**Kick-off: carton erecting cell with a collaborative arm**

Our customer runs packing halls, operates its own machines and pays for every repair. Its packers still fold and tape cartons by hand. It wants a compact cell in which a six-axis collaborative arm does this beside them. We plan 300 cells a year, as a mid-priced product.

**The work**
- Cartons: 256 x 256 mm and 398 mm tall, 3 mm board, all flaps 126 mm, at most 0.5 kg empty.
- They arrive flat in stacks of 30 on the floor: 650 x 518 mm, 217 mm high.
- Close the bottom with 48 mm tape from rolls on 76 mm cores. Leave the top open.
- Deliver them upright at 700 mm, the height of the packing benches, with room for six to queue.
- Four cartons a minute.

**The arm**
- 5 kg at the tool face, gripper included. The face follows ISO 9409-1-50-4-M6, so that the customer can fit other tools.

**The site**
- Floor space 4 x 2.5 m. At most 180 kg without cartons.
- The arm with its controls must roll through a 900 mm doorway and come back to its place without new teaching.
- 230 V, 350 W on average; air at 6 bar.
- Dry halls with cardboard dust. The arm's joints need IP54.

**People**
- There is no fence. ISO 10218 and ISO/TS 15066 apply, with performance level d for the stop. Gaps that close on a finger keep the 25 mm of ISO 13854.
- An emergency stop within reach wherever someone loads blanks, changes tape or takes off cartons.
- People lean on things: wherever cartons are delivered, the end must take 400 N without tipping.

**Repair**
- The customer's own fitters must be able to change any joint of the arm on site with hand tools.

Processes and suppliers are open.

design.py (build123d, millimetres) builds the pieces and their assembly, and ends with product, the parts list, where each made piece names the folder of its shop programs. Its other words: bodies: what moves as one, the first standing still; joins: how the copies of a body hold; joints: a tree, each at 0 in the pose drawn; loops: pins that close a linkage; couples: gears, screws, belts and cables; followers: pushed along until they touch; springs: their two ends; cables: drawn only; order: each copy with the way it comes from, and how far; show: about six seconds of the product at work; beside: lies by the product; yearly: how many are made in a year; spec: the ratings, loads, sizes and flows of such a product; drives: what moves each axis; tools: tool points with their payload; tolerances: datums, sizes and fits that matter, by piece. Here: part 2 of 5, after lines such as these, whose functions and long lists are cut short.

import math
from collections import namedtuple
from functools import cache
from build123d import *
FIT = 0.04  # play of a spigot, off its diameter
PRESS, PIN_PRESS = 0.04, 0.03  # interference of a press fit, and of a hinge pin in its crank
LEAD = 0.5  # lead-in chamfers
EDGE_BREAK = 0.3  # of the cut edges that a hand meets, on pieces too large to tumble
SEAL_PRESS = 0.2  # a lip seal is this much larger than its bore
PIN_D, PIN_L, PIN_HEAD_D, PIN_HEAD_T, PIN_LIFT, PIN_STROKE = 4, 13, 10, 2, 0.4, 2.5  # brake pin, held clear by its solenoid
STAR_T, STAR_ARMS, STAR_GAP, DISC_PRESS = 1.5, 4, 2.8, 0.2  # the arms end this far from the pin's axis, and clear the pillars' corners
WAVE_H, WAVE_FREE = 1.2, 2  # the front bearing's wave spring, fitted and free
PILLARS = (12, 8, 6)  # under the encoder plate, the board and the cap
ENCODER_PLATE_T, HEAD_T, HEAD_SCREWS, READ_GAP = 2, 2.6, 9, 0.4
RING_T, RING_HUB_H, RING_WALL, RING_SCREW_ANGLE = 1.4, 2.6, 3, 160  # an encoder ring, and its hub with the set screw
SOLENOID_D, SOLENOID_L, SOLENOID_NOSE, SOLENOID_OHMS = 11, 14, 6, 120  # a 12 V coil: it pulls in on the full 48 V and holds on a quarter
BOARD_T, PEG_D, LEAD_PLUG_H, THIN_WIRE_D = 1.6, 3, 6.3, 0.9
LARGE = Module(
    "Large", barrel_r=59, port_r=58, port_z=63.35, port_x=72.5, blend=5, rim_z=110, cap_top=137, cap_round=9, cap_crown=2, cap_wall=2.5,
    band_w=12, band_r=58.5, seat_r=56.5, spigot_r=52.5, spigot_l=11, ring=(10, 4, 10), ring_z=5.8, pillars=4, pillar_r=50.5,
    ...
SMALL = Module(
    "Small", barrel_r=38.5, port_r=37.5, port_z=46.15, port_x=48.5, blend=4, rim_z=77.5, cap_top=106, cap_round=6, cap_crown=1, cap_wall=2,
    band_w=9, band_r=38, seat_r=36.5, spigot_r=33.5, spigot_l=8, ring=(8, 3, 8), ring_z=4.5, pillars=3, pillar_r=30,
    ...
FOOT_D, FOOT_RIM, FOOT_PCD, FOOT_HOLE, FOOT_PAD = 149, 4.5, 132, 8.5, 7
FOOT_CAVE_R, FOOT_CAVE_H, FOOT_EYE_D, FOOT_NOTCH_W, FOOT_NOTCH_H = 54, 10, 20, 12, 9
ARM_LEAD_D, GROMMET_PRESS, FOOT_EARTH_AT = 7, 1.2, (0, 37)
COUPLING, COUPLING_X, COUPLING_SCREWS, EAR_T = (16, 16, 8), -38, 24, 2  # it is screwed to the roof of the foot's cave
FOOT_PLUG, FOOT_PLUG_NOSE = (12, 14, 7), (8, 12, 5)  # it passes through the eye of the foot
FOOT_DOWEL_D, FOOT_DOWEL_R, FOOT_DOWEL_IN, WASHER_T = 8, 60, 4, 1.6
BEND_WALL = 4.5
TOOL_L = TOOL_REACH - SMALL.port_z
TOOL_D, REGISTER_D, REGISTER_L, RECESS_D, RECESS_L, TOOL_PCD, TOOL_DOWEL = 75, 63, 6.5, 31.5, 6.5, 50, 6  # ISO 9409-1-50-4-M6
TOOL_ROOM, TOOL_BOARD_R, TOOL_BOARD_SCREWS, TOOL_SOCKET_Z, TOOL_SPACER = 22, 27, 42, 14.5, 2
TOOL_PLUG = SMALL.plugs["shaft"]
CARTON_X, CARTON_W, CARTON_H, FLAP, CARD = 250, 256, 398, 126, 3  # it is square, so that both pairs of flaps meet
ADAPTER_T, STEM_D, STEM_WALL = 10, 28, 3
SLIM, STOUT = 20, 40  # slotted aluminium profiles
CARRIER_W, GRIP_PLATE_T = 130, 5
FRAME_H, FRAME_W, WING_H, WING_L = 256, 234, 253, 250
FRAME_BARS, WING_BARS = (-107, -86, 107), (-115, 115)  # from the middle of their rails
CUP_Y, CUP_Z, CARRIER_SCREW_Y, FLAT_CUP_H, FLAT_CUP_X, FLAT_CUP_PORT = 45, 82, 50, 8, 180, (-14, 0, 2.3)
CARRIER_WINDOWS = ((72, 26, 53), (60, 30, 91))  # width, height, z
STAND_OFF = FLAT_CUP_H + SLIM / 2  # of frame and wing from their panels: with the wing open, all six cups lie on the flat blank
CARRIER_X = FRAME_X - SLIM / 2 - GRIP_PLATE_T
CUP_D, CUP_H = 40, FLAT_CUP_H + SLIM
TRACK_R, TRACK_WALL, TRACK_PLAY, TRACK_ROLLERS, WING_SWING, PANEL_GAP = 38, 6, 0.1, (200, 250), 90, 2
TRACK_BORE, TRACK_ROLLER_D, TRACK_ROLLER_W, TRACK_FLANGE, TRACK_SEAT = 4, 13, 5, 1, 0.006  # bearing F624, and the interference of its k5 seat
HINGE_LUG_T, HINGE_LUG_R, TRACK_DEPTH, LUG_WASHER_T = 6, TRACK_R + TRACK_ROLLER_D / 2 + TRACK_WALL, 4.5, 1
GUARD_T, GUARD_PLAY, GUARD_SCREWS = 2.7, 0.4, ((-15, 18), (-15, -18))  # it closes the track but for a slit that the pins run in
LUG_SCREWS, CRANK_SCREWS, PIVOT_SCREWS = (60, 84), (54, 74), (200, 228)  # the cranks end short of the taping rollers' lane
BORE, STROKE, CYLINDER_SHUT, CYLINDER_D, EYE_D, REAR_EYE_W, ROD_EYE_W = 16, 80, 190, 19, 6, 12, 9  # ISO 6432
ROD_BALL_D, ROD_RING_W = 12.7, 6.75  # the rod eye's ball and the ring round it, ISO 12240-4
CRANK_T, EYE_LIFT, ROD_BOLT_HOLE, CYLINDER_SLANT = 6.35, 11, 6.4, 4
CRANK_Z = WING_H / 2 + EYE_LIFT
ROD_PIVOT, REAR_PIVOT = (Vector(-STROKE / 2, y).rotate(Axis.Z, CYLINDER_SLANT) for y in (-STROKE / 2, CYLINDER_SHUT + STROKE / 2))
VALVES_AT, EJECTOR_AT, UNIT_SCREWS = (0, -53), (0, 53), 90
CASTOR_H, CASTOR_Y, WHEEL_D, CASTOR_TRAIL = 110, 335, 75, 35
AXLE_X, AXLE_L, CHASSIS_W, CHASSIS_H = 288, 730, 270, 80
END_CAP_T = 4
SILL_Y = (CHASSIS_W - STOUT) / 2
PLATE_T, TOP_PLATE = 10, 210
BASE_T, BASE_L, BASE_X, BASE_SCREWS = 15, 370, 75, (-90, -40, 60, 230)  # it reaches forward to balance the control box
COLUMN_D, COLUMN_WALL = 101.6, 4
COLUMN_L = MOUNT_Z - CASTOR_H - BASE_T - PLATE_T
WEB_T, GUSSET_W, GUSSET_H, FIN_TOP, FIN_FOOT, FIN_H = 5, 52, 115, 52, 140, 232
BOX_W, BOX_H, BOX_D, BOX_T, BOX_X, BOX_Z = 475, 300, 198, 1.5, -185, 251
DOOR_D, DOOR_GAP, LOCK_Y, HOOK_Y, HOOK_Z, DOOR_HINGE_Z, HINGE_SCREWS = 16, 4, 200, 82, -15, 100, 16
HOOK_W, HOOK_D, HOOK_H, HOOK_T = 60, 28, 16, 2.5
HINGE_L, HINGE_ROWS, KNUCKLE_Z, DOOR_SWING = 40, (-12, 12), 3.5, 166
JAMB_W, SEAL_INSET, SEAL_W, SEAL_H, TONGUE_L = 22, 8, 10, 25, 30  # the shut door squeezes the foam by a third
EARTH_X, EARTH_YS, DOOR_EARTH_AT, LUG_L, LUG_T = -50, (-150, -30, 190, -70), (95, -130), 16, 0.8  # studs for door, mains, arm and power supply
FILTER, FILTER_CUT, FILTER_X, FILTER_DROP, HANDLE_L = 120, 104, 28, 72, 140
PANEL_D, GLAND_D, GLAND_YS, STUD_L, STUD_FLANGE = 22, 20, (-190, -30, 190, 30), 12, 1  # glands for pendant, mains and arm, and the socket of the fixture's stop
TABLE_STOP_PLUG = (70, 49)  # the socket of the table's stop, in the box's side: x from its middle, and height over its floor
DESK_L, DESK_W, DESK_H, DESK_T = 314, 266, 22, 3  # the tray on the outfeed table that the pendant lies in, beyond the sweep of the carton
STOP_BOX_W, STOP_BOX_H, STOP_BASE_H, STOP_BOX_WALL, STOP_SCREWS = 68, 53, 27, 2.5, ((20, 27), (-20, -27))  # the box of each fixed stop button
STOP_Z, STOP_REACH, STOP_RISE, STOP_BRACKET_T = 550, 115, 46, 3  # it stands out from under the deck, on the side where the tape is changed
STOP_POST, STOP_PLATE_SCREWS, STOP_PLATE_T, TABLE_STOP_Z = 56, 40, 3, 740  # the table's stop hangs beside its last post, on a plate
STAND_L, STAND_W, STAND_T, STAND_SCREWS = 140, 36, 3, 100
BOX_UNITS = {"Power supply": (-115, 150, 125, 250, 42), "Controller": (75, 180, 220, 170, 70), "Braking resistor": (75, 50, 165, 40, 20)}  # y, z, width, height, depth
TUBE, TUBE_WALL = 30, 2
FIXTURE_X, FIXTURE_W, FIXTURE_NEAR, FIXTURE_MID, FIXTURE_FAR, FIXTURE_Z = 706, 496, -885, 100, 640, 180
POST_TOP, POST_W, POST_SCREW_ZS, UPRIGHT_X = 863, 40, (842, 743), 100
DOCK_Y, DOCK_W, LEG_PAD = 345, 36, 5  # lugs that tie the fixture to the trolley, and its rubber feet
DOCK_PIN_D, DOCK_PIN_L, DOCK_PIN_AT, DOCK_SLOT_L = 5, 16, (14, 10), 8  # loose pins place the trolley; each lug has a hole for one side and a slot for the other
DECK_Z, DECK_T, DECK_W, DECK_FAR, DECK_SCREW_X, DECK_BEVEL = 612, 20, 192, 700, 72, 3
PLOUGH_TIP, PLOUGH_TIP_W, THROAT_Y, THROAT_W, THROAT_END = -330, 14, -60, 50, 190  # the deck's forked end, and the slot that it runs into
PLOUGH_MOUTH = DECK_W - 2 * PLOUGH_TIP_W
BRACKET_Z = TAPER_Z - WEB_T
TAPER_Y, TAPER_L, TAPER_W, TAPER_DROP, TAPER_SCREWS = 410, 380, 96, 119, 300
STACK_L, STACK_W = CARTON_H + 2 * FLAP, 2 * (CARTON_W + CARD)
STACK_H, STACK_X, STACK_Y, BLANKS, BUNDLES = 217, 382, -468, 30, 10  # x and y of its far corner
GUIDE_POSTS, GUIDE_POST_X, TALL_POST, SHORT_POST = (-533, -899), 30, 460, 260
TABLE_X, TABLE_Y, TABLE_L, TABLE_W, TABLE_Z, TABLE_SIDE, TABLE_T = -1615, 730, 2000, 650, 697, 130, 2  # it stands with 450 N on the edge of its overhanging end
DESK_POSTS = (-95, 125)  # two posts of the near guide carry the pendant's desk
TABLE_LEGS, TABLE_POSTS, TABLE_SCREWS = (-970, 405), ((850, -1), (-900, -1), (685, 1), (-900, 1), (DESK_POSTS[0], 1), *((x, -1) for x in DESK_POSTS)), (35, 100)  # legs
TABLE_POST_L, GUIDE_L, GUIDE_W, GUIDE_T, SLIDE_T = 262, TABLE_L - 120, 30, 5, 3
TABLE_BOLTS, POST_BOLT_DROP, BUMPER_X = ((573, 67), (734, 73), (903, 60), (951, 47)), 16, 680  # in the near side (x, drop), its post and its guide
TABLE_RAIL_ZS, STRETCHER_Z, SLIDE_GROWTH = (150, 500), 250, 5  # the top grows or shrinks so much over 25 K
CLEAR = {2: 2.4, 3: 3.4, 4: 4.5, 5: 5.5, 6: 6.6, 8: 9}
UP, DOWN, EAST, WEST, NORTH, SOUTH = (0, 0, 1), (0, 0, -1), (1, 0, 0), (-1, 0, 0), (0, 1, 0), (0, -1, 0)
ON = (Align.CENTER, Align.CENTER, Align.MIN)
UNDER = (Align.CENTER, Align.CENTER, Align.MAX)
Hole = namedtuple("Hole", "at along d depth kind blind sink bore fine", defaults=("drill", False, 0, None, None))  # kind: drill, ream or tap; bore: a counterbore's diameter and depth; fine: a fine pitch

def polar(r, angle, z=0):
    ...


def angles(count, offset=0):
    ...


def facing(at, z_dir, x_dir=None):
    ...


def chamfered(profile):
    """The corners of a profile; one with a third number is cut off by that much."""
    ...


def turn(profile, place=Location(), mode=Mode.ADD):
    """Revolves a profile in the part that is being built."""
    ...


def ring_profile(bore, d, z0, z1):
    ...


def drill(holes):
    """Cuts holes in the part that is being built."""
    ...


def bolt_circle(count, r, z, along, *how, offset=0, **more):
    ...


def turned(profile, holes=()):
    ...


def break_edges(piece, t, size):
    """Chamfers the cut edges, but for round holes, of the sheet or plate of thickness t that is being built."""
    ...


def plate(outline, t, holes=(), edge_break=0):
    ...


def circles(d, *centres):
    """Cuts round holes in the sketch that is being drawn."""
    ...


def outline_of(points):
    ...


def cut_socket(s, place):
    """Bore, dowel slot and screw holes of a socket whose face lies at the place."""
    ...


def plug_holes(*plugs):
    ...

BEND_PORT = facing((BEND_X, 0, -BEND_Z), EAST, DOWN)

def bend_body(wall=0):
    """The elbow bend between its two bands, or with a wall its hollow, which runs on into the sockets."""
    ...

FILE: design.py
def make_elbow_bend():
    with BuildPart() as piece:
        add(bend_body())
        for s, place in ((LARGE, Location()), (SMALL, BEND_PORT)):
            turn(ring_profile(0, 2 * s.seat_r, -s.band_w, 0), place)
            cut_socket(s, place)
        add(bend_body(BEND_WALL), mode=Mode.SUBTRACT)
    return piece.part


TOOL_FLANGE = [(0, RECESS_L - TOOL_L), (RECESS_D / 2, RECESS_L - TOOL_L), (RECESS_D / 2, -TOOL_L, LEAD), (REGISTER_D / 2, -TOOL_L, LEAD), (REGISTER_D / 2, REGISTER_L - TOOL_L),
               (TOOL_D / 2, REGISTER_L - TOOL_L, 1.5), (TOOL_D / 2, -SMALL.band_w), (SMALL.seat_r, -SMALL.band_w), (SMALL.seat_r, 0), (SMALL.spigot_r, 0, LEAD),
               (SMALL.spigot_r, -SMALL.spigot_l), (SMALL.throat_r, -SMALL.spigot_l), (SMALL.throat_r, -TOOL_ROOM), (0, -TOOL_ROOM)]
TOOL_FACE_HOLES = [*bolt_circle(4, TOOL_PCD / 2, -TOOL_L, UP, 6, 9.5, "tap", True, offset=0.5), Hole((TOOL_PCD / 2, 0, -TOOL_L), UP, TOOL_DOWEL, 6.5, "ream", True)]
TOOL_BOARD_HOLES = bolt_circle(2, TOOL_BOARD_SCREWS / 2, -TOOL_ROOM, DOWN, 3, 5.5, "tap", True, offset=0.5)
TOOL_SOCKET_HOLE = Hole((TOOL_D / 2, 0, -TOOL_SOCKET_Z), WEST, 8, TOOL_D / 2 - SMALL.throat_r + 0.5, "tap", fine=1)  # M8 x 1, for a socket to IEC 61076-2-104


def make_tool_flange():
    with BuildPart() as piece:
        turn(TOOL_FLANGE)
        cut_socket(SMALL, Location())
        drill([*TOOL_FACE_HOLES, *TOOL_BOARD_HOLES, TOOL_SOCKET_HOLE])
    return piece.part


def make_tool_board():
    with BuildSketch() as outline:
        Circle(TOOL_BOARD_R)
        circles(3.2, (0, TOOL_BOARD_SCREWS / 2), (0, -TOOL_BOARD_SCREWS / 2))
        plug_holes(TOOL_PLUG)
    return plate(outline.sketch, BOARD_T)


# ---------------------------------------------------------------- slotted profiles, tubes and folded sheet; members lie along z about their middle
Slot = namedtuple("Slot", "mouth lip wide side floor core bore screw key")
SLOTS = {SLIM: Slot(5.4, 1.8, 11.6, 1.3, 5.4, 3.8, 4.2, 5, 4.5), STOUT: Slot(8.4, 4, 20, 3.5, 9, 7, 6.8, 8, 7)}


@cache
def profile_section(size, cells=1):
    slot, half = SLOTS[size], size / 2
    flank = [(slot.mouth / 2, half), (slot.mouth / 2, half - slot.lip), (slot.wide / 2, half - slot.lip), (slot.wide / 2, half - slot.lip - slot.side), (slot.floor / 2, slot.core)]
    groove = outline_of(flank + [(-x, y) for x, y in reversed(flank)])
    with BuildSketch() as section:
        RectangleRounded(size, size * cells, size / 13)
        for y in [size * (k - (cells - 1) / 2) for k in range(cells)]:
            with Locations([Pos(0, y) * Rot(0, 0, a) for a in angles(4) if y * math.cos(math.radians(a)) > -1]):
                add(groove, mode=Mode.SUBTRACT)
            circles(slot.bore, (0, y))
        if size == STOUT:
            with GridLocations(size - 10, size * cells - 10, 2, 2):
                RectangleRounded(5, 5, 1, mode=Mode.SUBTRACT)
        if cells == 2:
            add(outline_of([(17, 7), (10, 7), (4, 13), (-4, 13), (-10, 7), (-17, 7), (-17, -7), (-10, -7), (-4, -13), (4, -13), (10, -7), (17, -7)]), mode=Mode.SUBTRACT)
    return section.sketch


Member = namedtuple("Member", "size length holes cells", defaults=((), 1))


def break_ends(piece, ends):
    """Chamfers the sawn ends (1: top, -1: bottom) that lie open to the hand, of the member that is being built."""
    if ends:
        faces = [face for face in piece.faces().filter_by(Plane.XY) if round(face.normal_at().Z) in ends]
        chamfer([edge for face in faces for edge in face.edges() if not edge.is_closed], EDGE_BREAK)


def member(m, bare=()):
    with BuildPart() as piece:
        extrude(profile_section(m.size, m.cells), m.length / 2, both=True)
        break_ends(piece, bare)
        drill(m.holes)
    return piece.part


def tapped_ends(size, length, ends=(1, -1), ys=(0,)):
    return [Hole((0, y, end * length / 2), (0, 0, -end), SLOTS[size].screw, size / 2 + 3, "tap") for end in ends for y in ys]


def key_holes(size, zs, ys=(0,)):
    """Cross holes by which a driver reaches the screw whose head lies in the far slot."""
    return [Hole((size / 2, y, z), WEST, SLOTS[size].key, size) for z in zs for y in ys]


def box_tube(length, width=TUBE, holes=(), bare=()):
    with BuildPart() as piece:
        with BuildSketch():
            RectangleRounded(width, TUBE, 3)
            RectangleRounded(width - 2 * TUBE_WALL, TUBE - 2 * TUBE_WALL, 3 - TUBE_WALL, mode=Mode.SUBTRACT)
        extrude(amount=length / 2, both=True)
        break_ends(piece, bare)
        drill(holes)
    return piece.part


def channel(length, width, height, t, sides=(1, -1), edge_break=0):
    """Sheet on z = 0, along x, folded up at one or both sides with an inner radius of t."""
    with BuildPart() as piece:
        with BuildSketch(Plane.YZ):
            with Locations((0 if len(sides) == 2 else -width / 2, height)):
                RectangleRounded(width * (3 - len(sides)), 2 * height, 2 * t)
                RectangleRounded(width * (3 - len(sides)) - 2 * t, 2 * height - 2 * t, t, mode=Mode.SUBTRACT)
            Rectangle(width, 2 * height, mode=Mode.INTERSECT)
        extrude(amount=length / 2, both=True)
        break_edges(piece, t, edge_break)
    return piece.part


# ---------------------------------------------------------------- gripper
ADAPTER = [(6, 1 - RECESS_L, LEAD), ((RECESS_D - FIT) / 2, 1 - RECESS_L, LEAD), ((RECESS_D - FIT) / 2, 0), (REGISTER_D / 2, 0, LEAD), (REGISTER_D / 2, ADAPTER_T - 2, 1),
           (STEM_D / 2 + 4, ADAPTER_T - 2), (STEM_D / 2, ADAPTER_T + 18), (STEM_D / 2 - STEM_WALL - 0.15, ADAPTER_T + 18), (STEM_D / 2 - STEM_WALL - 0.15, ADAPTER_T + 24, LEAD), (6, ADAPTER_T + 24)]
ADAPTER_HOLES = [*bolt_circle(4, TOOL_PCD / 2, 0, UP, CLEAR[6], ADAPTER_T - 2, offset=0.5), Hole((TOOL_PCD / 2, 0, 0), UP, TOOL_DOWEL, ADAPTER_T - 2, "ream")]  # ISO 9409-1-50-4-M6
STEM_L = CARRIER_X - ADAPTER_T - 18
FRAME_RAIL = Member(SLIM, FRAME_W, key_holes(SLIM, FRAME_BARS))
FRAME_BAR = Member(SLIM, FRAME_H - 2 * SLIM, tapped_ends(SLIM, FRAME_H - 2 * SLIM))
WING_RAIL = Member(SLIM, WING_L, key_holes(SLIM, WING_BARS))
WING_BAR = Member(SLIM, WING_H - 2 * SLIM, tapped_ends(SLIM, WING_H - 2 * SLIM))
CUP_SPOTS = [(y, z) for y in (CUP_Y, -CUP_Y) for z in (CUP_Z, -CUP_Z)]
CARRIER_SPOTS = [(y, z * (FRAME_H - SLIM) / 2) for z in (1, -1) for y in (CARRIER_SCREW_Y, -CARRIER_SCREW_Y)]
UNIT_SPOTS = [(y + side * UNIT_SCREWS / 2, z) for y, z in (VALVES_AT, EJECTOR_AT) for side in (1, -1)]
CARRIER_HOLES = [*(Hole((*at, GRIP_PLATE_T), DOWN, 8, GRIP_PLATE_T, "tap") for at in CUP_SPOTS), *(Hole((*at, GRIP_PLATE_T), DOWN, 4, GRIP_PLATE_T, "tap") for at in UNIT_SPOTS)]
HINGE_PIN_D, GUARD_Z = 5, FRAME_H / 2 + HINGE_LUG_T
TRACK_Z = GUARD_Z + TRACK_PLAY / 2 + TRACK_FLANGE - TRACK_ROLLER_W
TRACK_ENDS = (TRACK_ROLLERS[0] - WING_SWING - 1, TRACK_ROLLERS[1] + 1)  # a degree beyond the rollers' way
LUG_HOLES = [Hole((*at, HINGE_LUG_T), DOWN, 3, HINGE_LUG_T, "tap") for at in GUARD_SCREWS]
GUARD_HOLES = [Hole((*at, GUARD_T), DOWN, CLEAR[3], GUARD_T, sink=6.7) for at in GUARD_SCREWS]
CRANK_HOLES = [Hole(ROD_PIVOT + (0, 0, CRANK_T), DOWN, ROD_BOLT_HOLE, CRANK_T), *(Hole(polar(TRACK_R, a, CRANK_T), DOWN, HINGE_PIN_D, CRANK_T, "ream") for a in TRACK_ROLLERS)]
PIVOT_HOLES = [Hole(REAR_PIVOT + (0, 0, CRANK_T), DOWN, 5, CRANK_T, "tap")]
HINGE_PIN_L = CRANK_Z + CRANK_T - TRACK_Z
HINGE_PIN = [(0, 0), ((TRACK_BORE + TRACK_SEAT) / 2, 0, 0.3), ((TRACK_BORE + TRACK_SEAT) / 2, TRACK_ROLLER_W), ((HINGE_PIN_D + PIN_PRESS) / 2, TRACK_ROLLER_W), ((HINGE_PIN_D + PIN_PRESS) / 2, HINGE_PIN_L, 0.3), (0, HINGE_PIN_L)]


def make_tool_adapter():
    return turned(ADAPTER, ADAPTER_HOLES)


def make_stem():
    return turned(ring_profile(STEM_D - 2 * STEM_WALL, STEM_D, 0, STEM_L))


def make_carrier():
    with BuildSketch() as outline:
        RectangleRounded(CARRIER_W, FRAME_H, 6)
        for width, height, z in CARRIER_WINDOWS:
            with GridLocations(0, 2 * z, 1, 2):
                RectangleRounded(width, height, 6, mode=Mode.SUBTRACT)
        circles(CLEAR[5], *CARRIER_SPOTS)
        circles(10, (0, 0), *(polar(TOOL_PCD / 2, a) for a in angles(4, 0.5)))  # vent, and the driver's way to the adapter's screws
    return plate(outline.sketch, GRIP_PLATE_T, CARRIER_HOLES)


def make_frame_rail():
    return member(FRAME_RAIL, bare=(1, -1))


def make_frame_bar():
    return member(FRAME_BAR)


def make_wing_rail():
    return member(WING_RAIL, bare=(1, -1))


def make_wing_bar():
    return member(WING_BAR)


def track(width=TRACK_ROLLER_D + TRACK_PLAY):
    first, last = TRACK_ENDS
    with BuildSketch() as slot:
        with BuildLine(mode=Mode.PRIVATE):
            way = CenterArc((0, 0), TRACK_R, first, last - first)
        SlotArc(way.edge(), width)
    return slot.sketch


def track_disc():
    """Half a disc, whose round corners push a finger out of the wing's way."""
    with BuildSketch() as outline:
        Circle(HINGE_LUG_R)
        split(bisect_by=Plane.YZ.offset(-PANEL_GAP), keep=Keep.BOTTOM)
        fillet(outline.vertices(), 10)
    return outline.sketch


def lug_outline():
    with BuildSketch() as outline:
        add(track_disc())
        with Locations((-STAND_OFF, 0)):
            RectangleRounded(SLIM, LUG_SCREWS[1] + SLIM / 2, 5, align=(Align.CENTER, Align.MIN))
        circles(CLEAR[5], *((-STAND_OFF, y) for y in LUG_SCREWS))
    return outline.sketch


def make_hinge_lug():
    with BuildPart() as piece:
        extrude(lug_outline(), HINGE_LUG_T, dir=UP)
        extrude(Pos(0, 0, HINGE_LUG_T) * track(), TRACK_DEPTH, dir=DOWN, mode=Mode.SUBTRACT)
        drill(LUG_HOLES)
    return piece.part


def make_lower_hinge_lug():
    with BuildPart() as piece:
        mirror(make_hinge_lug(), about=Plane.XZ)
    return piece.part


def make_track_guard():
    with BuildPart() as piece:
        extrude(track_disc(), GUARD_T, dir=UP)
        extrude(track(TRACK_ROLLER_D + 2 * (TRACK_FLANGE + GUARD_PLAY)), TRACK_FLANGE + GUARD_PLAY, dir=UP, mode=Mode.SUBTRACT)
        extrude(track(HINGE_PIN_D + 2 * GUARD_PLAY), GUARD_T, dir=UP, mode=Mode.SUBTRACT)
        drill(GUARD_HOLES)
    return piece.part


def make_crank():
    """It stands on a wing rail, and reaches over the lug with both rollers and the rod's pivot."""
    rim, bolt_rim, (first, second), end = 8, 10, (polar(TRACK_R, a) for a in TRACK_ROLLERS), CRANK_SCREWS[1] + 8
    with BuildSketch() as outline:
        add(outline_of([(end, rim - STAND_OFF), (0, rim - STAND_OFF), (first.X - rim, first.Y + rim), (ROD_PIVOT.X - bolt_rim, ROD_PIVOT.Y - bolt_rim - 2), (second.X + rim, second.Y - rim),
                        (CRANK_SCREWS[0] / 2, -rim - STAND_OFF), (end, -rim - STAND_OFF)]))
        fillet(outline.vertices(), 6)
        circles(CLEAR[5], *((x, -STAND_OFF) for x in CRANK_SCREWS))
        circles(7.5, GUARD_SCREWS[1])  # the way to the guard's screw
    return plate(outline.sketch, CRANK_T, CRANK_HOLES)


def make_pivot_block():
    rim, inner, outer, (near, far) = 8, SLIM / 2 - STAND_OFF, -SLIM / 2 - STAND_OFF, PIVOT_SCREWS
    with BuildSketch() as outline:
        add(outline_of([(inner, near - rim), (inner, far + rim), (REAR_PIVOT.X - rim, far + rim), (REAR_PIVOT.X - rim, REAR_PIVOT.Y - rim),
                        (REAR_PIVOT.X + 2 * rim, REAR_PIVOT.Y - rim), (outer, near - rim)]))
        fillet(outline.vertices(), 5)
        circles(CLEAR[5], *((-STAND_OFF, y) for y in PIVOT_SCREWS))
    return plate(outline.sketch, CRANK_T, PIVOT_HOLES)


def make_hinge_pin():
    return turned(HINGE_PIN)


# ---------------------------------------------------------------- trolley and column
AXLE_SCREWS = (-70, 70)
AXLE = Member(STOUT, AXLE_L, [*(Hole((STOUT / 2, 0, z), WEST, CLEAR[6], STOUT, bore=(11, 15)) for z in AXLE_SCREWS),
                              *(Hole((STOUT / 2, DOCK_PIN_AT[0], y * (DOCK_Y + DOCK_PIN_AT[1])), WEST, DOCK_PIN_D, DOCK_PIN_L - WEB_T + 1, "ream") for y in (1, -1))])
HEADSTOCK = Member(STOUT, CHASSIS_W, key_holes(STOUT, (SILL_Y, -SILL_Y), (STOUT / 2, -STOUT / 2)), 2)
SILL = Member(STOUT, 2 * AXLE_X - STOUT, tapped_ends(STOUT, 2 * AXLE_X - STOUT, ys=(STOUT / 2, -STOUT / 2)), 2)
TOP_PLATE_HOLES = [*bolt_circle(4, FOOT_PCD / 2, PLATE_T, DOWN, CLEAR[8], PLATE_T, offset=0.5), *bolt_circle(2, FOOT_DOWEL_R, PLATE_T, DOWN, FOOT_DOWEL_D, PLATE_T, "ream", offset=0.5)]
BASE_SPOTS = [(x, y) for y in (SILL_Y, -SILL_Y) for x in BASE_SCREWS]
BASE_HOLES = [Hole((*at, BASE_T), DOWN, 7, BASE_T) for at in BASE_SPOTS]


def make_outrigger():
    return member(AXLE)


def make_headstock():
    return member(HEADSTOCK, bare=(1, -1))


def make_sill():
    return member(SILL)


def make_column():
    return turned(ring_profile(COLUMN_D - 2 * COLUMN_WALL, COLUMN_D, 0, COLUMN_L))


def make_base_plate(edge_break=EDGE_BREAK):
    with BuildSketch() as outline:
        with Locations((BASE_X, 0)):
            RectangleRounded(BASE_L, CHASSIS_W, 6)
        circles(40, (0, 0))
    return plate(outline.sketch, BASE_T, BASE_HOLES, edge_break)


def make_top_plate():
    with BuildSketch() as outline:
        RectangleRounded(TOP_PLATE, TOP_PLATE, 6)
    return plate(outline.sketch, PLATE_T, TOP_PLATE_HOLES)


def make_gusset():
    return plate(outline_of([(0, 6), (6, 0), (GUSSET_W, 0), (GUSSET_W, 8), (8, GUSSET_H), (0, GUSSET_H)]), WEB_T)


def make_fin():
    return plate(outline_of([(0, -6), (0, -FIN_H), (FIN_FOOT, -FIN_H), (FIN_TOP, 0), (6, 0)]), WEB_T)


# ---------------------------------------------------------------- control box; each fold is (length, width, height, thickness)
SHELL = (BOX_D, BOX_W, BOX_H, BOX_T)
BACK = (BOX_W - 2 * BOX_T, BOX_D, BOX_H - 2 * BOX_T, BOX_T)
DOOR = (BOX_H - 4 * BOX_T, BOX_W, DOOR_D, BOX_T)
HOOK = (HOOK_W, HOOK_D, HOOK_H, HOOK_T)
STAND = (STAND_L, BOX_Z - CASTOR_H, STAND_W, STAND_T)
STAND_HOLE_Z = STAND_W - 14
TAPPING_PILOT = 2.3
HINGE_ZS = [side * DOOR_HINGE_Z + row for side in (1, -1) for row in HINGE_ROWS]


def make_box_shell(edge_break=EDGE_BREAK):
    """Top and both sides, lying on its top."""
    with BuildPart() as piece:
        add(channel(*SHELL, edge_break=edge_break))
        with Locations((FILTER_X, 0, FILTER_DROP)):
            Box(FILTER_CUT, 2 * BOX_W, FILTER_CUT, mode=Mode.SUBTRACT)
        drill([*(Hole((0, y * HANDLE_L / 2, 0), UP, CLEAR[6], BOX_T) for y in (1, -1)),
               Hole((TABLE_STOP_PLUG[0], -BOX_W / 2, BOX_H - TABLE_STOP_PLUG[1]), NORTH, GLAND_D + 0.4, BOX_T),
               *(Hole(((HINGE_SCREWS - DOOR_GAP - BOX_D) / 2, BOX_W / 2, BOX_H / 2 + z), SOUTH, TAPPING_PILOT, BOX_T) for z in HINGE_ZS)])
    return piece.part


def unit_screws(width, height):
    """Two screws on a unit's diagonal."""
    return [(side * (width / 2 - 12), side * (height / 2 - 12)) for side in (1, -1)]


def make_box_back(edge_break=EDGE_BREAK):
    """Floor and back wall; its x runs along -y of the cell."""
    with BuildPart() as piece:
        add(channel(*BACK, sides=(1,), edge_break=edge_break))
        drill([*(Hole((x, y * STAND_SCREWS / 2, 0), UP, CLEAR[6], BOX_T) for x in (SILL_Y, -SILL_Y) for y in (1, -1)), *(Hole((-y, 0, 0), UP, GLAND_D + 0.4, BOX_T) for y in GLAND_YS),
               *(Hole((u - y, BOX_D / 2, z + v), SOUTH, CLEAR[4], BOX_T) for y, z, width, height, _ in BOX_UNITS.values() for u, v in unit_screws(width, height))])
    return piece.part


def make_door_jamb(edge_break=EDGE_BREAK):
    """The seal bears on its front, the lock's tongue on its back."""
    with BuildSketch() as outline:
        RectangleRounded(BOX_H, BOX_W, 2 * BOX_T)
        RectangleRounded(BOX_H - 2 * JAMB_W, BOX_W - 2 * JAMB_W, 6, mode=Mode.SUBTRACT)
    return plate(outline.sketch, BOX_T, edge_break=edge_break)


def make_box_door(edge_break=EDGE_BREAK):
    """A tray lying on its front; its x runs down."""
    with BuildPart() as piece:
        add(channel(*DOOR, edge_break=edge_break))
        add(channel(BOX_W - 4 * BOX_T, BOX_H, DOOR_D, BOX_T, edge_break=edge_break), rotation=(0, 0, 90))
        drill([Hole((0, LOCK_Y, 0), UP, PANEL_D + 0.4, BOX_T),
               *(Hole((x, -BOX_W / 2, DOOR_D - (HINGE_SCREWS - DOOR_GAP) / 2), NORTH, TAPPING_PILOT, BOX_T) for x in HINGE_ZS)])
    return piece.part


def make_pendant_hook():
    return channel(*HOOK)


def make_box_stand():
    with BuildPart() as piece:
        add(channel(*STAND))
        with BuildSketch():
            RectangleRounded(STAND_L - 50, STAND[1] - 50, 12)
        extrude(amount=STAND_T, mode=Mode.SUBTRACT)
        drill([Hole((x * STAND_SCREWS / 2, STAND[1] / 2, STAND_HOLE_Z), SOUTH, 7, STAND[1]) for x in (1, -1)])
    return piece.part


# ---------------------------------------------------------------- the pendant's desk, and the bracket and plate of the fixed stop buttons
DESK_SPOTS = [(x * (DESK_POSTS[1] - DESK_POSTS[0]) / 2, (DESK_W - STOUT) / 2) for x in (1, -1)]
STOP_BRACKET = (STOP_BOX_W, STOP_REACH, STOP_RISE + STOP_BOX_W / 2, STOP_BRACKET_T, (1,))
STOP_SEAT = facing((0, STOP_REACH / 2, STOP_RISE), NORTH, DOWN)


def make_pendant_desk(edge_break=EDGE_BREAK):
    with BuildPart() as piece:
        add(channel(DESK_L - 4 * DESK_T, DESK_W, DESK_H, DESK_T, edge_break=edge_break))
        add(channel(DESK_W - 4 * DESK_T, DESK_L, DESK_H, DESK_T, edge_break=edge_break), rotation=(0, 0, 90))
        drill([Hole((*at, 0), UP, CLEAR[8], DESK_T) for at in DESK_SPOTS])
    return piece.part


def make_stop_plate():
    """About the middle of the stop's box; the post stands behind its other end."""
    with BuildSketch() as outline:
        with Locations(((STOP_BOX_W / 2 - STOP_POST - STOUT / 2) / 2, 0)):
            RectangleRounded(STOP_BOX_W / 2 + STOP_POST + STOUT / 2, STOP_BOX_W, 5)
        circles(CLEAR[6], *((-STOP_POST, y * STOP_PLATE_SCREWS / 2) for y in (1, -1)))
        circles(CLEAR[4], *STOP_SCREWS)
    return plate(outline.sketch, STOP_PLATE_T)


def make_stop_bracket():
    with BuildPart() as piece:
        add(channel(*STOP_BRACKET))
        drill([Hole((STOP_SEAT * Pos(*at)).position, SOUTH, CLEAR[4], STOP_BRACKET_T) for at in STOP_SCREWS])
    return piece.part


# ---------------------------------------------------------------- folding and taping fixture
SIDE_TUBE_L = FIXTURE_FAR - FIXTURE_NEAR - TUBE
MIDDLE_TUBE_L = FIXTURE_W - 2 * TUBE
LEG_L = FIXTURE_Z - TUBE - LEG_PAD
DOCK_L = FIXTURE_X - FIXTURE_W / 2 - AXLE_X
UPRIGHT_L = BRACKET_Z - FIXTURE_Z
POST_CAP_H = 14
POST_L = POST_TOP - POST_CAP_H - FIXTURE_Z
POST_HOLES = [Hole((POST_W / 4, -TUBE / 2, z - FIXTURE_Z - POST_L / 2), NORTH, 4, TUBE_WALL, "tap") for z in POST_SCREW_ZS]
DECK_SINK = 0.5  # the screws' heads lie under the sliding face
DECK_HOLES = [Hole((x * DECK_SCREW_X, y, DECK_T), DOWN, CLEAR[6], DECK_T, sink=2.24 * 6 + 2 * DECK_SINK)
              for y in (FIXTURE_MID, FIXTURE_FAR, TAPER_Y - TAPER_SCREWS / 2, TAPER_Y + TAPER_SCREWS / 2) for x in (1, -1)]


def make_side_tube():
    return box_tube(SIDE_TUBE_L)


def make_end_tube():
    return box_tube(FIXTURE_W, bare=(1, -1))


def make_middle_tube():
    return box_tube(MIDDLE_TUBE_L)


def make_fixture_leg():
    return box_tube(LEG_L)


def make_upright():
    return box_tube(UPRIGHT_L)


def make_folding_post():
    return box_tube(POST_L, POST_W, POST_HOLES)


def make_docking_lug():
    with BuildSketch() as outline:
        Circle(DOCK_W / 2)
        Rectangle(DOCK_L, DOCK_W, align=(Align.MIN, Align.CENTER))
        circles(CLEAR[6], (0, 0))
        with Locations((DOCK_PIN_AT[0], -DOCK_PIN_AT[1])):
            SlotOverall(DOCK_SLOT_L, DOCK_PIN_D + 0.1, rotation=90, mode=Mode.SUBTRACT)
    return plate(outline.sketch, WEB_T, [Hole((*DOCK_PIN_AT, WEB_T), DOWN, DOCK_PIN_D, WEB_T, "ream")])


def make_docking_pin():
    r = (DOCK_PIN_D - FIT) / 2
    return turned([(0, -DOCK_PIN_L), (r, -DOCK_PIN_L, LEAD), (r, 0), (6, 0), (6, 10, 1), (0, 10)])


def make_deck_bracket():
    with BuildSketch() as outline:
        RectangleRounded(2 * UPRIGHT_X + TUBE, TUBE + 8, 3)
        with GridLocations(2 * DECK_SCREW_X, 0, 2, 1):
            SlotCenterToCenter(2, CLEAR[6], rotation=90, mode=Mode.SUBTRACT)  # the deck grows with warmth
    return plate(outline.sketch, WEB_T)


def make_deck_plate(edge_break=EDGE_BREAK):
    """Its two prongs are the ploughs: the near one carries the inner flaps while the far one starts an outer flap, then both sweep the outer flaps in."""
    half = [(DECK_W / 2, DECK_FAR), (DECK_W / 2, PLOUGH_TIP), (PLOUGH_MOUTH / 2, PLOUGH_TIP), (THROAT_W / 2, THROAT_Y), (THROAT_W / 2, THROAT_END)]
    with BuildPart() as piece:
        with BuildSketch() as outline:
            add(outline_of([(-x, y) for x, y in half] + half[::-1]))
            fillet([v for v in outline.vertices() if v.Y > PLOUGH_TIP + 1], 20)
            fillet(outline.vertices().group_by(Axis.Y)[0], 6)
        extrude(amount=DECK_T)
        chamfer(piece.edges().group_by(Axis.Z)[-1], DECK_BEVEL)
        with BuildSketch(), Locations((0, TAPER_Y)):
            RectangleRounded(TAPER_W + 6, TAPER_L + 6, 7)
        extrude(amount=DECK_T, mode=Mode.SUBTRACT)
        if edge_break:
            under, *_, top = piece.faces().sort_by(Axis.Z)
            chamfer([*under.edges(), *top.inner_wires()[0].edges()], edge_break)
        drill(DECK_HOLES)
    return piece.part


# ---------------------------------------------------------------- stack guide and outfeed table
GUIDE_X, GUIDE_Y = STACK_X + STOUT / 2, STACK_Y + STOUT / 2
LONG_RAIL_Y = (GUIDE_POSTS[1] + GUIDE_Y) / 2
SHORT_RAIL_L = STACK_X - GUIDE_POST_X + STOUT / 2
LONG_RAIL = Member(STOUT, GUIDE_Y - GUIDE_POSTS[1] + STOUT, [*key_holes(STOUT, [y - LONG_RAIL_Y for y in GUIDE_POSTS]), Hole((0, STOUT / 2, GUIDE_Y - LONG_RAIL_Y), SOUTH, SLOTS[STOUT].key, STOUT)])
SHORT_RAIL = Member(STOUT, SHORT_RAIL_L, [*key_holes(STOUT, [(STOUT - SHORT_RAIL_L) / 2]), *tapped_ends(STOUT, SHORT_RAIL_L, (1,))])
TALL_STACK_POST = Member(STOUT, TALL_POST, tapped_ends(STOUT, TALL_POST, (-1,)))

SHORT_STACK_POST = Member(STOUT, SHORT_POST, tapped_ends(STOUT, SHORT_POST, (-1,)))
TIE = (STOUT, FIXTURE_X - FIXTURE_W / 2 + TUBE - STACK_X - STOUT, 100, 3)
TIE_SCREWS = (50, 85)
TRAY = (TABLE_L, TABLE_W, TABLE_SIDE, TABLE_T)
TABLE_LEG_L, TABLE_RAIL_L, STRETCHER_L = TABLE_Z - 2 * TABLE_T, TABLE_W - 2 * (TABLE_T + STOUT), TABLE_LEGS[1] - TABLE_LEGS[0] - STOUT
TABLE_LEG = Member(STOUT, TABLE_LEG_L, [*key_holes(STOUT, [z - TABLE_LEG_L / 2 for z in TABLE_RAIL_ZS]), Hole((0, STOUT / 2, STRETCHER_Z - TABLE_LEG_L / 2), SOUTH, SLOTS[STOUT].key, STOUT)])
TABLE_RAIL = Member(STOUT, TABLE_RAIL_L, tapped_ends(STOUT, TABLE_RAIL_L))
TABLE_STRETCHER = Member(STOUT, STRETCHER_L, tapped_ends(STOUT, STRETCHER_L))
TABLE_POST = Member(STOUT, TABLE_POST_L, tapped_ends(STOUT, TABLE_POST_L, (1,)))
SLIDE_SPOTS = [(x * (TABLE_L / 2 - 90), y * (TABLE_W / 2 - 70)) for x in (1, -1) for y in (1, -1)]
SLIDE_HOLES = [Hole((*at, SLIDE_T), DOWN, CLEAR[3], SLIDE_T, sink=6.7) for at in SLIDE_SPOTS]


def make_long_floor_rail():
    return member(LONG_RAIL, bare=(1, -1))


def make_short_floor_rail():
    return member(SHORT_RAIL, bare=(-1,))


def make_tall_stack_post():
    return member(TALL_STACK_POST, bare=(1,))


def make_short_stack_post():
    return member(SHORT_STACK_POST, bare=(1,))


def make_tie_bracket():
    with BuildPart() as piece:
        add(channel(*TIE, sides=(1,)))
        drill([Hole((0, TIE[1] / 2, z), SOUTH, CLEAR[6], TIE[3]) for z in TIE_SCREWS])
    return piece.part


def make_table_tray(edge_break=EDGE_BREAK):
    """It lies on its top, so that its y runs along -y of the cell."""
    fixed, *sliding = SLIDE_SPOTS
    with BuildPart() as piece:
        add(channel(*TRAY, edge_break=edge_break))
        drill([*(Hole((x, -side * TABLE_W / 2, z), (0, side, 0), CLEAR[6], TABLE_T) for x, side in (*TABLE_POSTS, *((x, y) for x in TABLE_LEGS for y in (1, -1))) for z in TABLE_SCREWS),
               *(Hole((x, TABLE_W / 2, z), SOUTH, CLEAR[6], TABLE_T) for x, z in TABLE_BOLTS), Hole((*fixed, 0), UP, CLEAR[3], TABLE_T)])
        with BuildSketch():  # the top's other screws slide in slots that point at the fixed one
            for x, y in sliding:
                with Locations((x, y)):
                    SlotCenterToCenter(2 * SLIDE_GROWTH, CLEAR[3], rotation=math.degrees(math.atan2(y - fixed[1], x - fixed[0])))
        extrude(amount=TABLE_T, mode=Mode.SUBTRACT)
    return piece.part


def make_table_top():
    with BuildSketch() as outline:
        RectangleRounded(TABLE_L - 130, TABLE_W - 20, 5)
    return plate(outline.sketch, SLIDE_T, SLIDE_HOLES)


def make_table_leg():
    return member(TABLE_LEG)


def make_table_rail():
    return member(TABLE_RAIL, bare=(1, -1))


def make_table_stretcher():
    return member(TABLE_STRETCHER, bare=(1, -1))


def make_table_post():
    return member(TABLE_POST, bare=(1, -1))


def make_table_guide(edge_break=EDGE_BREAK):
    with BuildSketch() as outline:
        SlotOverall(GUIDE_L, GUIDE_W)
        circles(CLEAR[8], *{(x, 0) for x, _ in TABLE_POSTS})
    return plate(outline.sketch, GUIDE_T, edge_break=edge_break)


# ---------------------------------------------------------------- standard parts
CAP_HEAD = {2: (3.8, 1.5), 3: (5.5, 2.5), 4: (7, 3), 5: (8.5, 4), 6: (10, 5), 8: (13, 6)}  # head and key, ISO 4762
BUTTON_HEAD = {3: (5.7, 2), 4: (7.6, 2.5), 5: (9.5, 3), 6: (10.5, 4), 8: (14, 5)}  # ISO 7380
NUTS = {4: ("Nut", "ISO4032", 7, 3.2), 8: ("Thin nut", "ISO4035", 13, 4), 3: ("Lock nut", "ISO10511", 5.5, 4), 5: ("Lock nut", "ISO10511", 8, 6.2), 6: ("Lock nut", "ISO10511", 10, 7)}  # across flats, height
SLOT_NUTS = {SLIM: (8, 3, 10), STOUT: (13, 6, 20)}  # width, thickness, length


def hexagon(across, z, height, mode=Mode.ADD):
    with BuildSketch(Plane.XY.offset(z)) as outline:
        RegularPolygon(across / 2, 6, major_radius=False)
    extrude(outline.sketch, height, mode=mode)


def screw(head, d, length, key, top):
    with BuildPart() as piece:
        turn([(0, -length), (d / 2, -length, 0.1 * d), *head, (0, top)])
        hexagon(key, top, -0.42 * d, Mode.SUBTRACT)
    return piece.part


def make_cap_screw(d, length):
    head, key = CAP_HEAD[d]
    return screw([(d / 2, 0), (head / 2, 0), (head / 2, d, 0.08 * d)], d, length, key, d)


def make_button_screw(d, length):
    head, key = BUTTON_HEAD[d]
    return screw([(d / 2, 0), (head / 2, 0), (head / 2, 0.08 * d), (0.42 * head, 0.3 * d), (0.26 * head, 0.55 * d)], d, length, key, 0.55 * d)


def make_sunk_screw(d, length):
    return screw([(d / 2, -0.62 * d), (1.12 * d, 0)], d, length, BUTTON_HEAD[d][1], 0)


def make_hexagon_bolt(d, length, across, height):  # ISO 4017
    with BuildPart() as piece:
        turn([(0, -length), (d / 2, -length, 0.1 * d), (d / 2, 0), (0, 0)])
        hexagon(across, 0, height)
    return piece.part


def make_set_screw(d, length):  # ISO 4026
    return screw([(d / 2, 0)], d, length, 0.45 * d, 0)


def make_tapping_screw():
    return screw([(1.45, 0), (2.8, 0), (2.8, 2.2, 0.9)], 2.9, 9.5, 2, 2.2)


def make_shoulder_screw(length):  # ISO 7379
    r, top = (EYE_D - FIT) / 2, length + 0.2
    return screw([(2.5, 0), (r, 0), (r, top), (5, top), (5, top + 4.5, 0.4)], 5, 9.5, 3, top + 4.5)


def make_weld_stud():  # ISO 13918
    return turned([(0, 0), (3.25, 0), (3.25, STUD_FLANGE), (2.5, STUD_FLANGE), (2.5, STUD_L, LEAD), (0, STUD_L)])


def make_nut(d, across, height):
    with BuildPart() as piece:
        hexagon(across, 0, height)
        drill([Hole((0, 0, 0), UP, d, height)])
    return piece.part


def make_slot_nut(size, d):
    width, t, length = SLOT_NUTS[size]
    with BuildPart() as piece:
        Box(length, width, t, align=UNDER)
        drill([Hole((0, 0, 0), DOWN, d, t)])
    return piece.part


def make_pillar(d, length, across, stud):
    with BuildPart() as piece:
        hexagon(across, 0, length)
        Cylinder(d / 2, stud, align=UNDER)
        drill([Hole((0, 0, length), DOWN, d, min(length - 1, 7))])
    return piece.part


def make_dowel(d, length):
    return turned([(0, 0), (d / 2, 0, 0.3), (d / 2, length, 0.3), (0, length)])


def make_ring(bore, d, width):
    return turned(ring_profile(bore, d, 0, width))


def make_open_ring(bore, d, t, gap):
    with BuildSketch() as outline:
        Circle(d / 2)
        circles(bore, (0, 0))
        with Locations((-d / 2, 0)):
            Rectangle(d, gap, mode=Mode.SUBTRACT)
    return plate(outline.sketch, t)


def make_flanged_bush(bore, length):
    seat_r = (bore + PRESS) / 2 + 1
    return turned([(bore / 2, -length), (seat_r, -length, 0.3), (seat_r, 0), (bore / 2 + 3, 0), (bore / 2 + 3, 0.9), (bore / 2, 0.9)])


# ---------------------------------------------------------------- bought parts of the joints
def make_inner_ring(bore, d, width, share):
    return turned([(bore / 2, 0, 0.45), (bore / 2 + share * (d - bore) / 2, 0), (bore / 2 + share * (d - bore) / 2, width), (bore / 2, width, 0.45)])


def make_outer_ring(bore, d, width, share):
    race_r = bore / 2 + share * (d - bore) / 2 + 0.05
    return turned([(race_r, 0, 0.3), (d / 2, 0, 0.45), (d / 2, width, 0.45), (race_r, width, 0.3)])


def make_lip_seal(bore, d, width):
    r, lip_r = (d + SEAL_PRESS) / 2, (bore - SEAL_PRESS) / 2
    return turned([(lip_r + 0.7, 0), (r, 0), (r, width), (r - 0.9, width), (r - 0.9, 1), (lip_r + 1.4, 1), (lip_r + 0.8, width - 0.8), (lip_r, width - 1)])


def make_circular_spline(s):
    return turned(ring_profile(s.pitch_d + 0.1, s.spline_d - 0.02, s.spline_z, s.spline_top), bolt_circle(s.spline_ring[0], s.spline_ring_r, s.spline_z, UP, s.spline_ring[1] + 0.5, s.spline_w))


def make_flexspline(s):
    r, floor = s.pitch_d / 2, s.hub_top + s.boss_t
    return turned([(s.boss_bore / 2, s.hub_top, LEAD), (s.boss_d / 2, s.hub_top), (s.boss_d / 2, floor - 0.6), (r, floor - 0.6), (r, s.spline_top), (r - 0.6, s.spline_top), (r - 0.6, floor), (s.boss_bore / 2, floor)],
                  bolt_circle(s.boss_ring[0], s.boss_ring_r, s.hub_top, UP, s.boss_ring[1] + 0.5, s.boss_t))


def make_wave_generator(s):  # with a plain bore for the hollow shaft, which runs on in a hub for the tube's seal
    hub_r, hub_z = s.end_d / 2 + 2, s.spline_z - s.tube_seal[2] - LEAD
    return turned([(s.end_d / 2, hub_z, LEAD), (hub_r, hub_z), (hub_r, s.spline_z), (s.pitch_d / 2 - 0.65, s.spline_z, LEAD), (s.pitch_d / 2 - 0.65, s.spline_top, LEAD), (s.end_d / 2, s.spline_top, LEAD)])


def make_stator(s):
    r, bore_r, low, high = s.stator_d / 2, s.stator_bore / 2, s.stack_z - s.winding_l, s.stack_top + s.winding_l
    return turned([(bore_r, s.stack_z), (bore_r + 0.5, low, 1), (r - 2.2, low, 1), (r - 2.2, s.stack_z), (r, s.stack_z), (r, s.stack_top), (r - 2.2, s.stack_top), (r - 2.2, high, 1),
                   (bore_r + 0.5, high, 1), (bore_r, s.stack_top)])


def make_disc_spring(disc):
    high = disc.fitted + DISC_PRESS
    return turned([(disc.bore / 2, high - disc.t), (disc.d / 2, 0), (disc.d / 2, disc.t), (disc.bore / 2, high)])


def make_wave_spring(bore, d, t):
    wave = (WAVE_H + DISC_PRESS - t) / 2
    rims = [Edge.make_spline([polar(r, a, wave + polar(wave, 3 * a).X) for a in angles(24)], periodic=True) for r in (bore / 2, d / 2)]
    with BuildPart() as piece:
        extrude(Face.make_surface_from_curves(*rims), t, dir=UP)
    return piece.part


def make_encoder_ring(bore, d):
    hub_r, top = bore / 2 + RING_WALL, RING_T + RING_HUB_H
    return turned([(bore / 2, 0), (d / 2, 0), (d / 2, RING_T), (hub_r, RING_T), (hub_r, top), (bore / 2, top)], [Hole((hub_r, 0, top - RING_HUB_H / 2), WEST, 2, RING_WALL + 0.5)])


def make_connector(plug):
    """Header, plug and latch."""
    with BuildPart() as piece:
        side_view([(-plug.behind, 0), (plug.mouth, 0), (plug.mouth, plug.height), (-plug.behind, plug.height, 1)], plug.width)
        side_view([(plug.mouth, 0.3), (plug.reach, 0.3), (plug.reach, plug.height), (plug.mouth, plug.height)], plug.width - 2.8)
        side_view([(plug.mouth - 3, plug.height), (plug.reach - 4, plug.height), (plug.reach - 1, plug.height + 2.4), (plug.mouth - 3, plug.height + 1.2)], 4)
    return piece.part


def make_read_head(hole):
    with BuildSketch() as outline:
        with Locations((-2, 0)):
            RectangleRounded(12, HEAD_SCREWS + 6, 1)
        circles(hole, (0, HEAD_SCREWS / 2), (0, -HEAD_SCREWS / 2))
    return plate(outline.sketch, HEAD_T)


def make_solenoid():
    end = SOLENOID_L / 2 + PIN_STROKE
    return turned([(0, end), (1.05, end), (1.05, -SOLENOID_NOSE), (2, -SOLENOID_NOSE), (2, 0), (SOLENOID_D / 2, 0), (SOLENOID_D / 2, SOLENOID_L, LEAD), (0, SOLENOID_L)])


def make_plunger():
    return turned(ring_profile(0, 2, PIN_LIFT + PIN_HEAD_T - PILLARS[0] - ENCODER_PLATE_T, SOLENOID_L / 2))


def make_lead_grommet():
    """It lies in the foot's notch with a collar at each end; bolting the foot down squeezes it round the lead."""
    inner, outer = 0.7 - FOOT_CAVE_R, -FOOT_D / 2
    with BuildPart() as piece:
        with Locations(((inner + outer) / 2, 0, 0)):
            Box(inner - outer, FOOT_NOTCH_W, FOOT_NOTCH_H + GROMMET_PRESS, align=ON)
        with Locations((inner + 1, 0, 0), (outer - 1, 0, 0)):
            Box(2, FOOT_NOTCH_W + 4, FOOT_NOTCH_H, align=ON)
        drill([Hole((0, 0, FOOT_NOTCH_H / 2), WEST, ARM_LEAD_D, FOOT_D)])
    return piece.part


def make_foot_coupling():
    """A shroud that opens toward +x, with two ears."""
    length, _, height = COUPLING
    with BuildPart() as piece:
        with BuildSketch():
            SlotCenterToCenter(COUPLING_SCREWS, 7, rotation=90)
            circles(CLEAR[3], (0, COUPLING_SCREWS / 2), (0, -COUPLING_SCREWS / 2))
        extrude(amount=EAR_T)
        Box(*COUPLING, align=ON)
        with Locations(((length - FOOT_PLUG_NOSE[0]) / 2, 0, height / 2)):
            Box(*(size + 0.1 for size in FOOT_PLUG_NOSE), mode=Mode.SUBTRACT)
    return piece.part


def make_foot_plug():
    """About the middle of its shoulder."""
    with BuildPart() as piece:
        Box(*FOOT_PLUG_NOSE, align=(Align.MAX, Align.CENTER, Align.CENTER))
        chamfer(piece.edges().group_by(Axis.X)[0], LEAD)
        Box(*FOOT_PLUG, align=(Align.MIN, Align.CENTER, Align.CENTER))
    return piece.part


def make_earth_lug(d):
    with BuildPart() as piece:
        with BuildSketch():
            Circle(d / 2 + 2.2)
            Rectangle(LUG_L - 2, 3, align=(Align.MIN, Align.CENTER))
            circles(d + 0.3, (0, 0))
        extrude(amount=LUG_T)
        turn(ring_profile(0, 4.4, LUG_L / 2, LUG_L), facing((0, 0, 2.4), EAST))
    return piece.part


def make_tool_socket():
    return turned([(0, -8), (4, -8), (4, 0), (5, 0), (5, 2), (4, 2), (4, 7), (2.5, 7), (2.5, 3), (0, 3)])


# ---------------------------------------------------------------- bought parts of the gripper
def cleats(r, d, count, top, height):
    """Studs in a cup, onto which the vacuum draws the panel: they keep it in the plane of the wing's axis."""
    with Locations((0, 0, top)), PolarLocations(r, count):
        Cylinder(d / 2, height, align=UNDER)


def make_frame_cup():
    """As it grips; its free lip stands 3 beyond the cleats."""
    with BuildPart() as piece:
        turn([(1.5, -11), (4, -11), (4, 0), (7, 0), (7, CUP_H - 12), (10, CUP_H - 12), (13, CUP_H - 6), (CUP_D / 2, CUP_H - 1), (CUP_D / 2, CUP_H), (CUP_D / 2 - 3, CUP_H), (12, CUP_H - 2), (1.5, CUP_H - 2)])
        cleats(9, 6, 6, CUP_H, 3)
    return piece.part


def make_flat_cup():
    """As it grips; its free lip stands 2 beyond the cleats."""
    with BuildPart() as piece:
        turn([(0, -5), (2.5, -5), (2.5, 0), (5, 0), (5, FLAT_CUP_H - 4), (10, FLAT_CUP_H), (8, FLAT_CUP_H), (1.2, FLAT_CUP_H - 3), (1.2, 1), (0, 1)])
        cleats(4, 3, 4, FLAT_CUP_H, 3)
        turn(ring_profile(0, 3, 0, 10), facing(FLAT_CUP_PORT, EAST))
        drill([Hole(FLAT_CUP_PORT, EAST, 1.8, -FLAT_CUP_PORT[0])])
    return piece.part


def make_track_roller():
    race_r, r, flange_z = TRACK_BORE / 2 + 0.3 * (TRACK_ROLLER_D - TRACK_BORE) / 2 + 0.05, TRACK_ROLLER_D / 2, TRACK_ROLLER_W - TRACK_FLANGE
    return turned([(race_r, 0), (r, 0, 0.2), (r, flange_z), (r + TRACK_FLANGE, flange_z), (r + TRACK_FLANGE, TRACK_ROLLER_W), (race_r, TRACK_ROLLER_W)])


def make_valve_block():
    with BuildPart() as piece:
        Box(UNIT_SCREWS + 14, 40, 11, align=ON)
        with Locations((0, 0, 11)), GridLocations(24, 0, 3, 1):
            Box(18, 40, 26, align=ON)
            with Locations((0, 8, 26)):
                Box(14, 20, 14, align=ON)
        with Locations((0, -11, 37)):
            Box(14, 16, 14, align=ON)  # the wing valve's second coil
        turn(ring_profile(0, 14, 0, 16), facing((0, 20, 19), NORTH))  # the regulator on its opening port
        drill([Hole((x * UNIT_SCREWS / 2, 0, 0), UP, CLEAR[4], 11) for x in (1, -1)])
    return piece.part


def make_ejector():
    with BuildPart() as piece:
        Box(UNIT_SCREWS + 14, 36, 11, align=ON)
        Box(72, 30, 36, align=ON)
        with Locations((-20, 0, 36)):
            Cylinder(9, 26, align=ON)  # silencer
        with Locations((18, 0, 36)):
            Box(28, 26, 14, align=ON)  # vacuum switch
        drill([Hole((x * UNIT_SCREWS / 2, 0, 0), UP, CLEAR[4], 11) for x in (1, -1)])
    return piece.part


BARREL_L = CYLINDER_SHUT - 33


def make_cylinder_barrel():
    r, tube_r, rod_r = CYLINDER_D / 2, BORE / 2 + 0.7, EYE_D / 2 + 0.05
    with BuildPart() as piece:
        turn([(0, 9), (r, 9, 1), (r, 26), (tube_r, 26), (tube_r, BARREL_L - 34), (r, BARREL_L - 34), (r, BARREL_L - 17), (8, BARREL_L - 17), (8, BARREL_L, 1), (rod_r, BARREL_L), (rod_r, 24), (0, 24)], Rot(0, 90, 0))
        Box(19, 13, REAR_EYE_W)
        drill([Hole((0, 0, REAR_EYE_W / 2), DOWN, EYE_D + 0.05, REAR_EYE_W)])
    return piece.part


def make_cylinder_rod():
    with BuildPart() as piece:
        turn([(0, 30 - CYLINDER_SHUT), (EYE_D / 2, 30 - CYLINDER_SHUT), (EYE_D / 2, -32.7), (5, -32.7), (5, -14), (4, -7), (0, -7)], Rot(0, 90, 0))
        Cylinder(10, ROD_RING_W)
        Sphere((ROD_BALL_D + FIT) / 2, mode=Mode.SUBTRACT)
    return piece.part


def make_rod_eye_ball():
    with BuildPart() as piece:
        Sphere(ROD_BALL_D / 2)
        Box(2 * ROD_BALL_D, 2 * ROD_BALL_D, ROD_EYE_W, mode=Mode.INTERSECT)
        drill([Hole((0, 0, ROD_EYE_W / 2), DOWN, EYE_D + 0.05, ROD_EYE_W)])
    return piece.part


def make_carton():
    """Walls and top flaps, about the middle of the carton."""
    with BuildPart() as piece:
        with BuildSketch(Plane.XY.offset(CARD - CARTON_H / 2)):
            Rectangle(CARTON_W, CARTON_W)
            Rectangle(CARTON_W - 2 * CARD, CARTON_W - 2 * CARD, mode=Mode.SUBTRACT)
        extrude(amount=CARTON_H + FLAP - CARD)
        with Locations((0, 0, CARTON_H / 2)), GridLocations(CARTON_W, CARTON_W, 2, 2):
            Box(3 * CARD, 3 * CARD, FLAP, align=ON, mode=Mode.SUBTRACT)
        with Locations((0, 0, -CARTON_H / 2)):
            Box(CARTON_W - 2 * CARD, CARTON_W, 2 * CARD, align=ON, mode=Mode.SUBTRACT)
            Box(CARTON_W - 2 * CARD, CARTON_W - 0.7 * CARD, 2.7 * CARD, align=ON, mode=Mode.SUBTRACT)  # the inner flaps' creases
    return piece.part


def make_flap():
    """A bottom flap, hanging from its crease; folded, it reaches the middle of the carton."""
    with BuildPart() as piece:
        Cylinder(CARD / 2, CARTON_W - 3 * CARD, rotation=(90, 0, 0))
        Box(CARD, CARTON_W - 3 * CARD, FLAP, align=UNDER)
    return piece.part


def make_blank_stack():
    t = STACK_H / BUNDLES
    with BuildPart() as piece:
        Box(STACK_L - 4, STACK_W - 4, STACK_H, align=ON)
        with Locations([(0, 0, t * (k + 1)) for k in range(BUNDLES)]):
            Box(STACK_L, STACK_W, t - 1, align=UNDER)
        with GridLocations(STACK_L, 0, 2, 1):
            Box(2 * FLAP, 6, STACK_H, align=ON, mode=Mode.SUBTRACT)
    return piece.part


# ---------------------------------------------------------------- bought parts of trolley, control box and fixture
WHEEL_AT = (-CASTOR_TRAIL, 0, WHEEL_D / 2 - CASTOR_H)


def side_view(points, width, mode=Mode.ADD):
    """Extrudes (x, z) corners both ways along y in the part that is being built."""
    extrude(Plane.XZ * outline_of(chamfered(points)), width / 2, both=True, mode=mode)


def make_castor_fork():
    with BuildPart() as piece:
        side_view([(24, -14), (24, -26), (12 - CASTOR_TRAIL, WHEEL_AT[2] - 10, 6), (-12 - CASTOR_TRAIL, WHEEL_AT[2] - 10, 6), (-44, -32), (-84, -32), (-84, -22), (-26, -14)], 38)
        side_view([(30, -18), (30, -CASTOR_H), (-80, -CASTOR_H), (-80, -25), (-26, -18)], 32, Mode.SUBTRACT)
        turn([(0, -14), (24, -14), (24, -4, 3), (12, -4), (12, 0), (4, 0), (4, 11, LEAD), (0, 11)])
        with Locations(WHEEL_AT):
            Cylinder(5, 46, rotation=(90, 0, 0))
    return piece.part


def make_castor_wheel():
    with BuildPart() as piece:
        turn([(5.05, -15.9), (10, -15.9), (12, -8), (26, -8), (27, -13), (WHEEL_D / 2, -13, 4), (WHEEL_D / 2, 13, 4), (27, 13), (26, 8), (12, 8), (10, 15.9), (5.05, 15.9)], facing(WHEEL_AT, NORTH, DOWN))
    return piece.part


def make_castor_pedal():
    with BuildPart() as piece:
        side_view([(-84, -22), (-84, -33), (-78, -40), (-84, -68), (-104, -78, 6), (-120, -58, 6), (-108, -28, 6)], 34)
    return piece.part


def make_end_cap():
    with BuildPart() as piece:
        with BuildSketch():
            RectangleRounded(STOUT, STOUT, STOUT / 13)
        extrude(amount=END_CAP_T)
        chamfer(piece.edges().group_by(Axis.Z)[-1], 1)
        Cylinder((SLOTS[STOUT].bore + PRESS) / 2, 10, align=UNDER)
    return piece.part
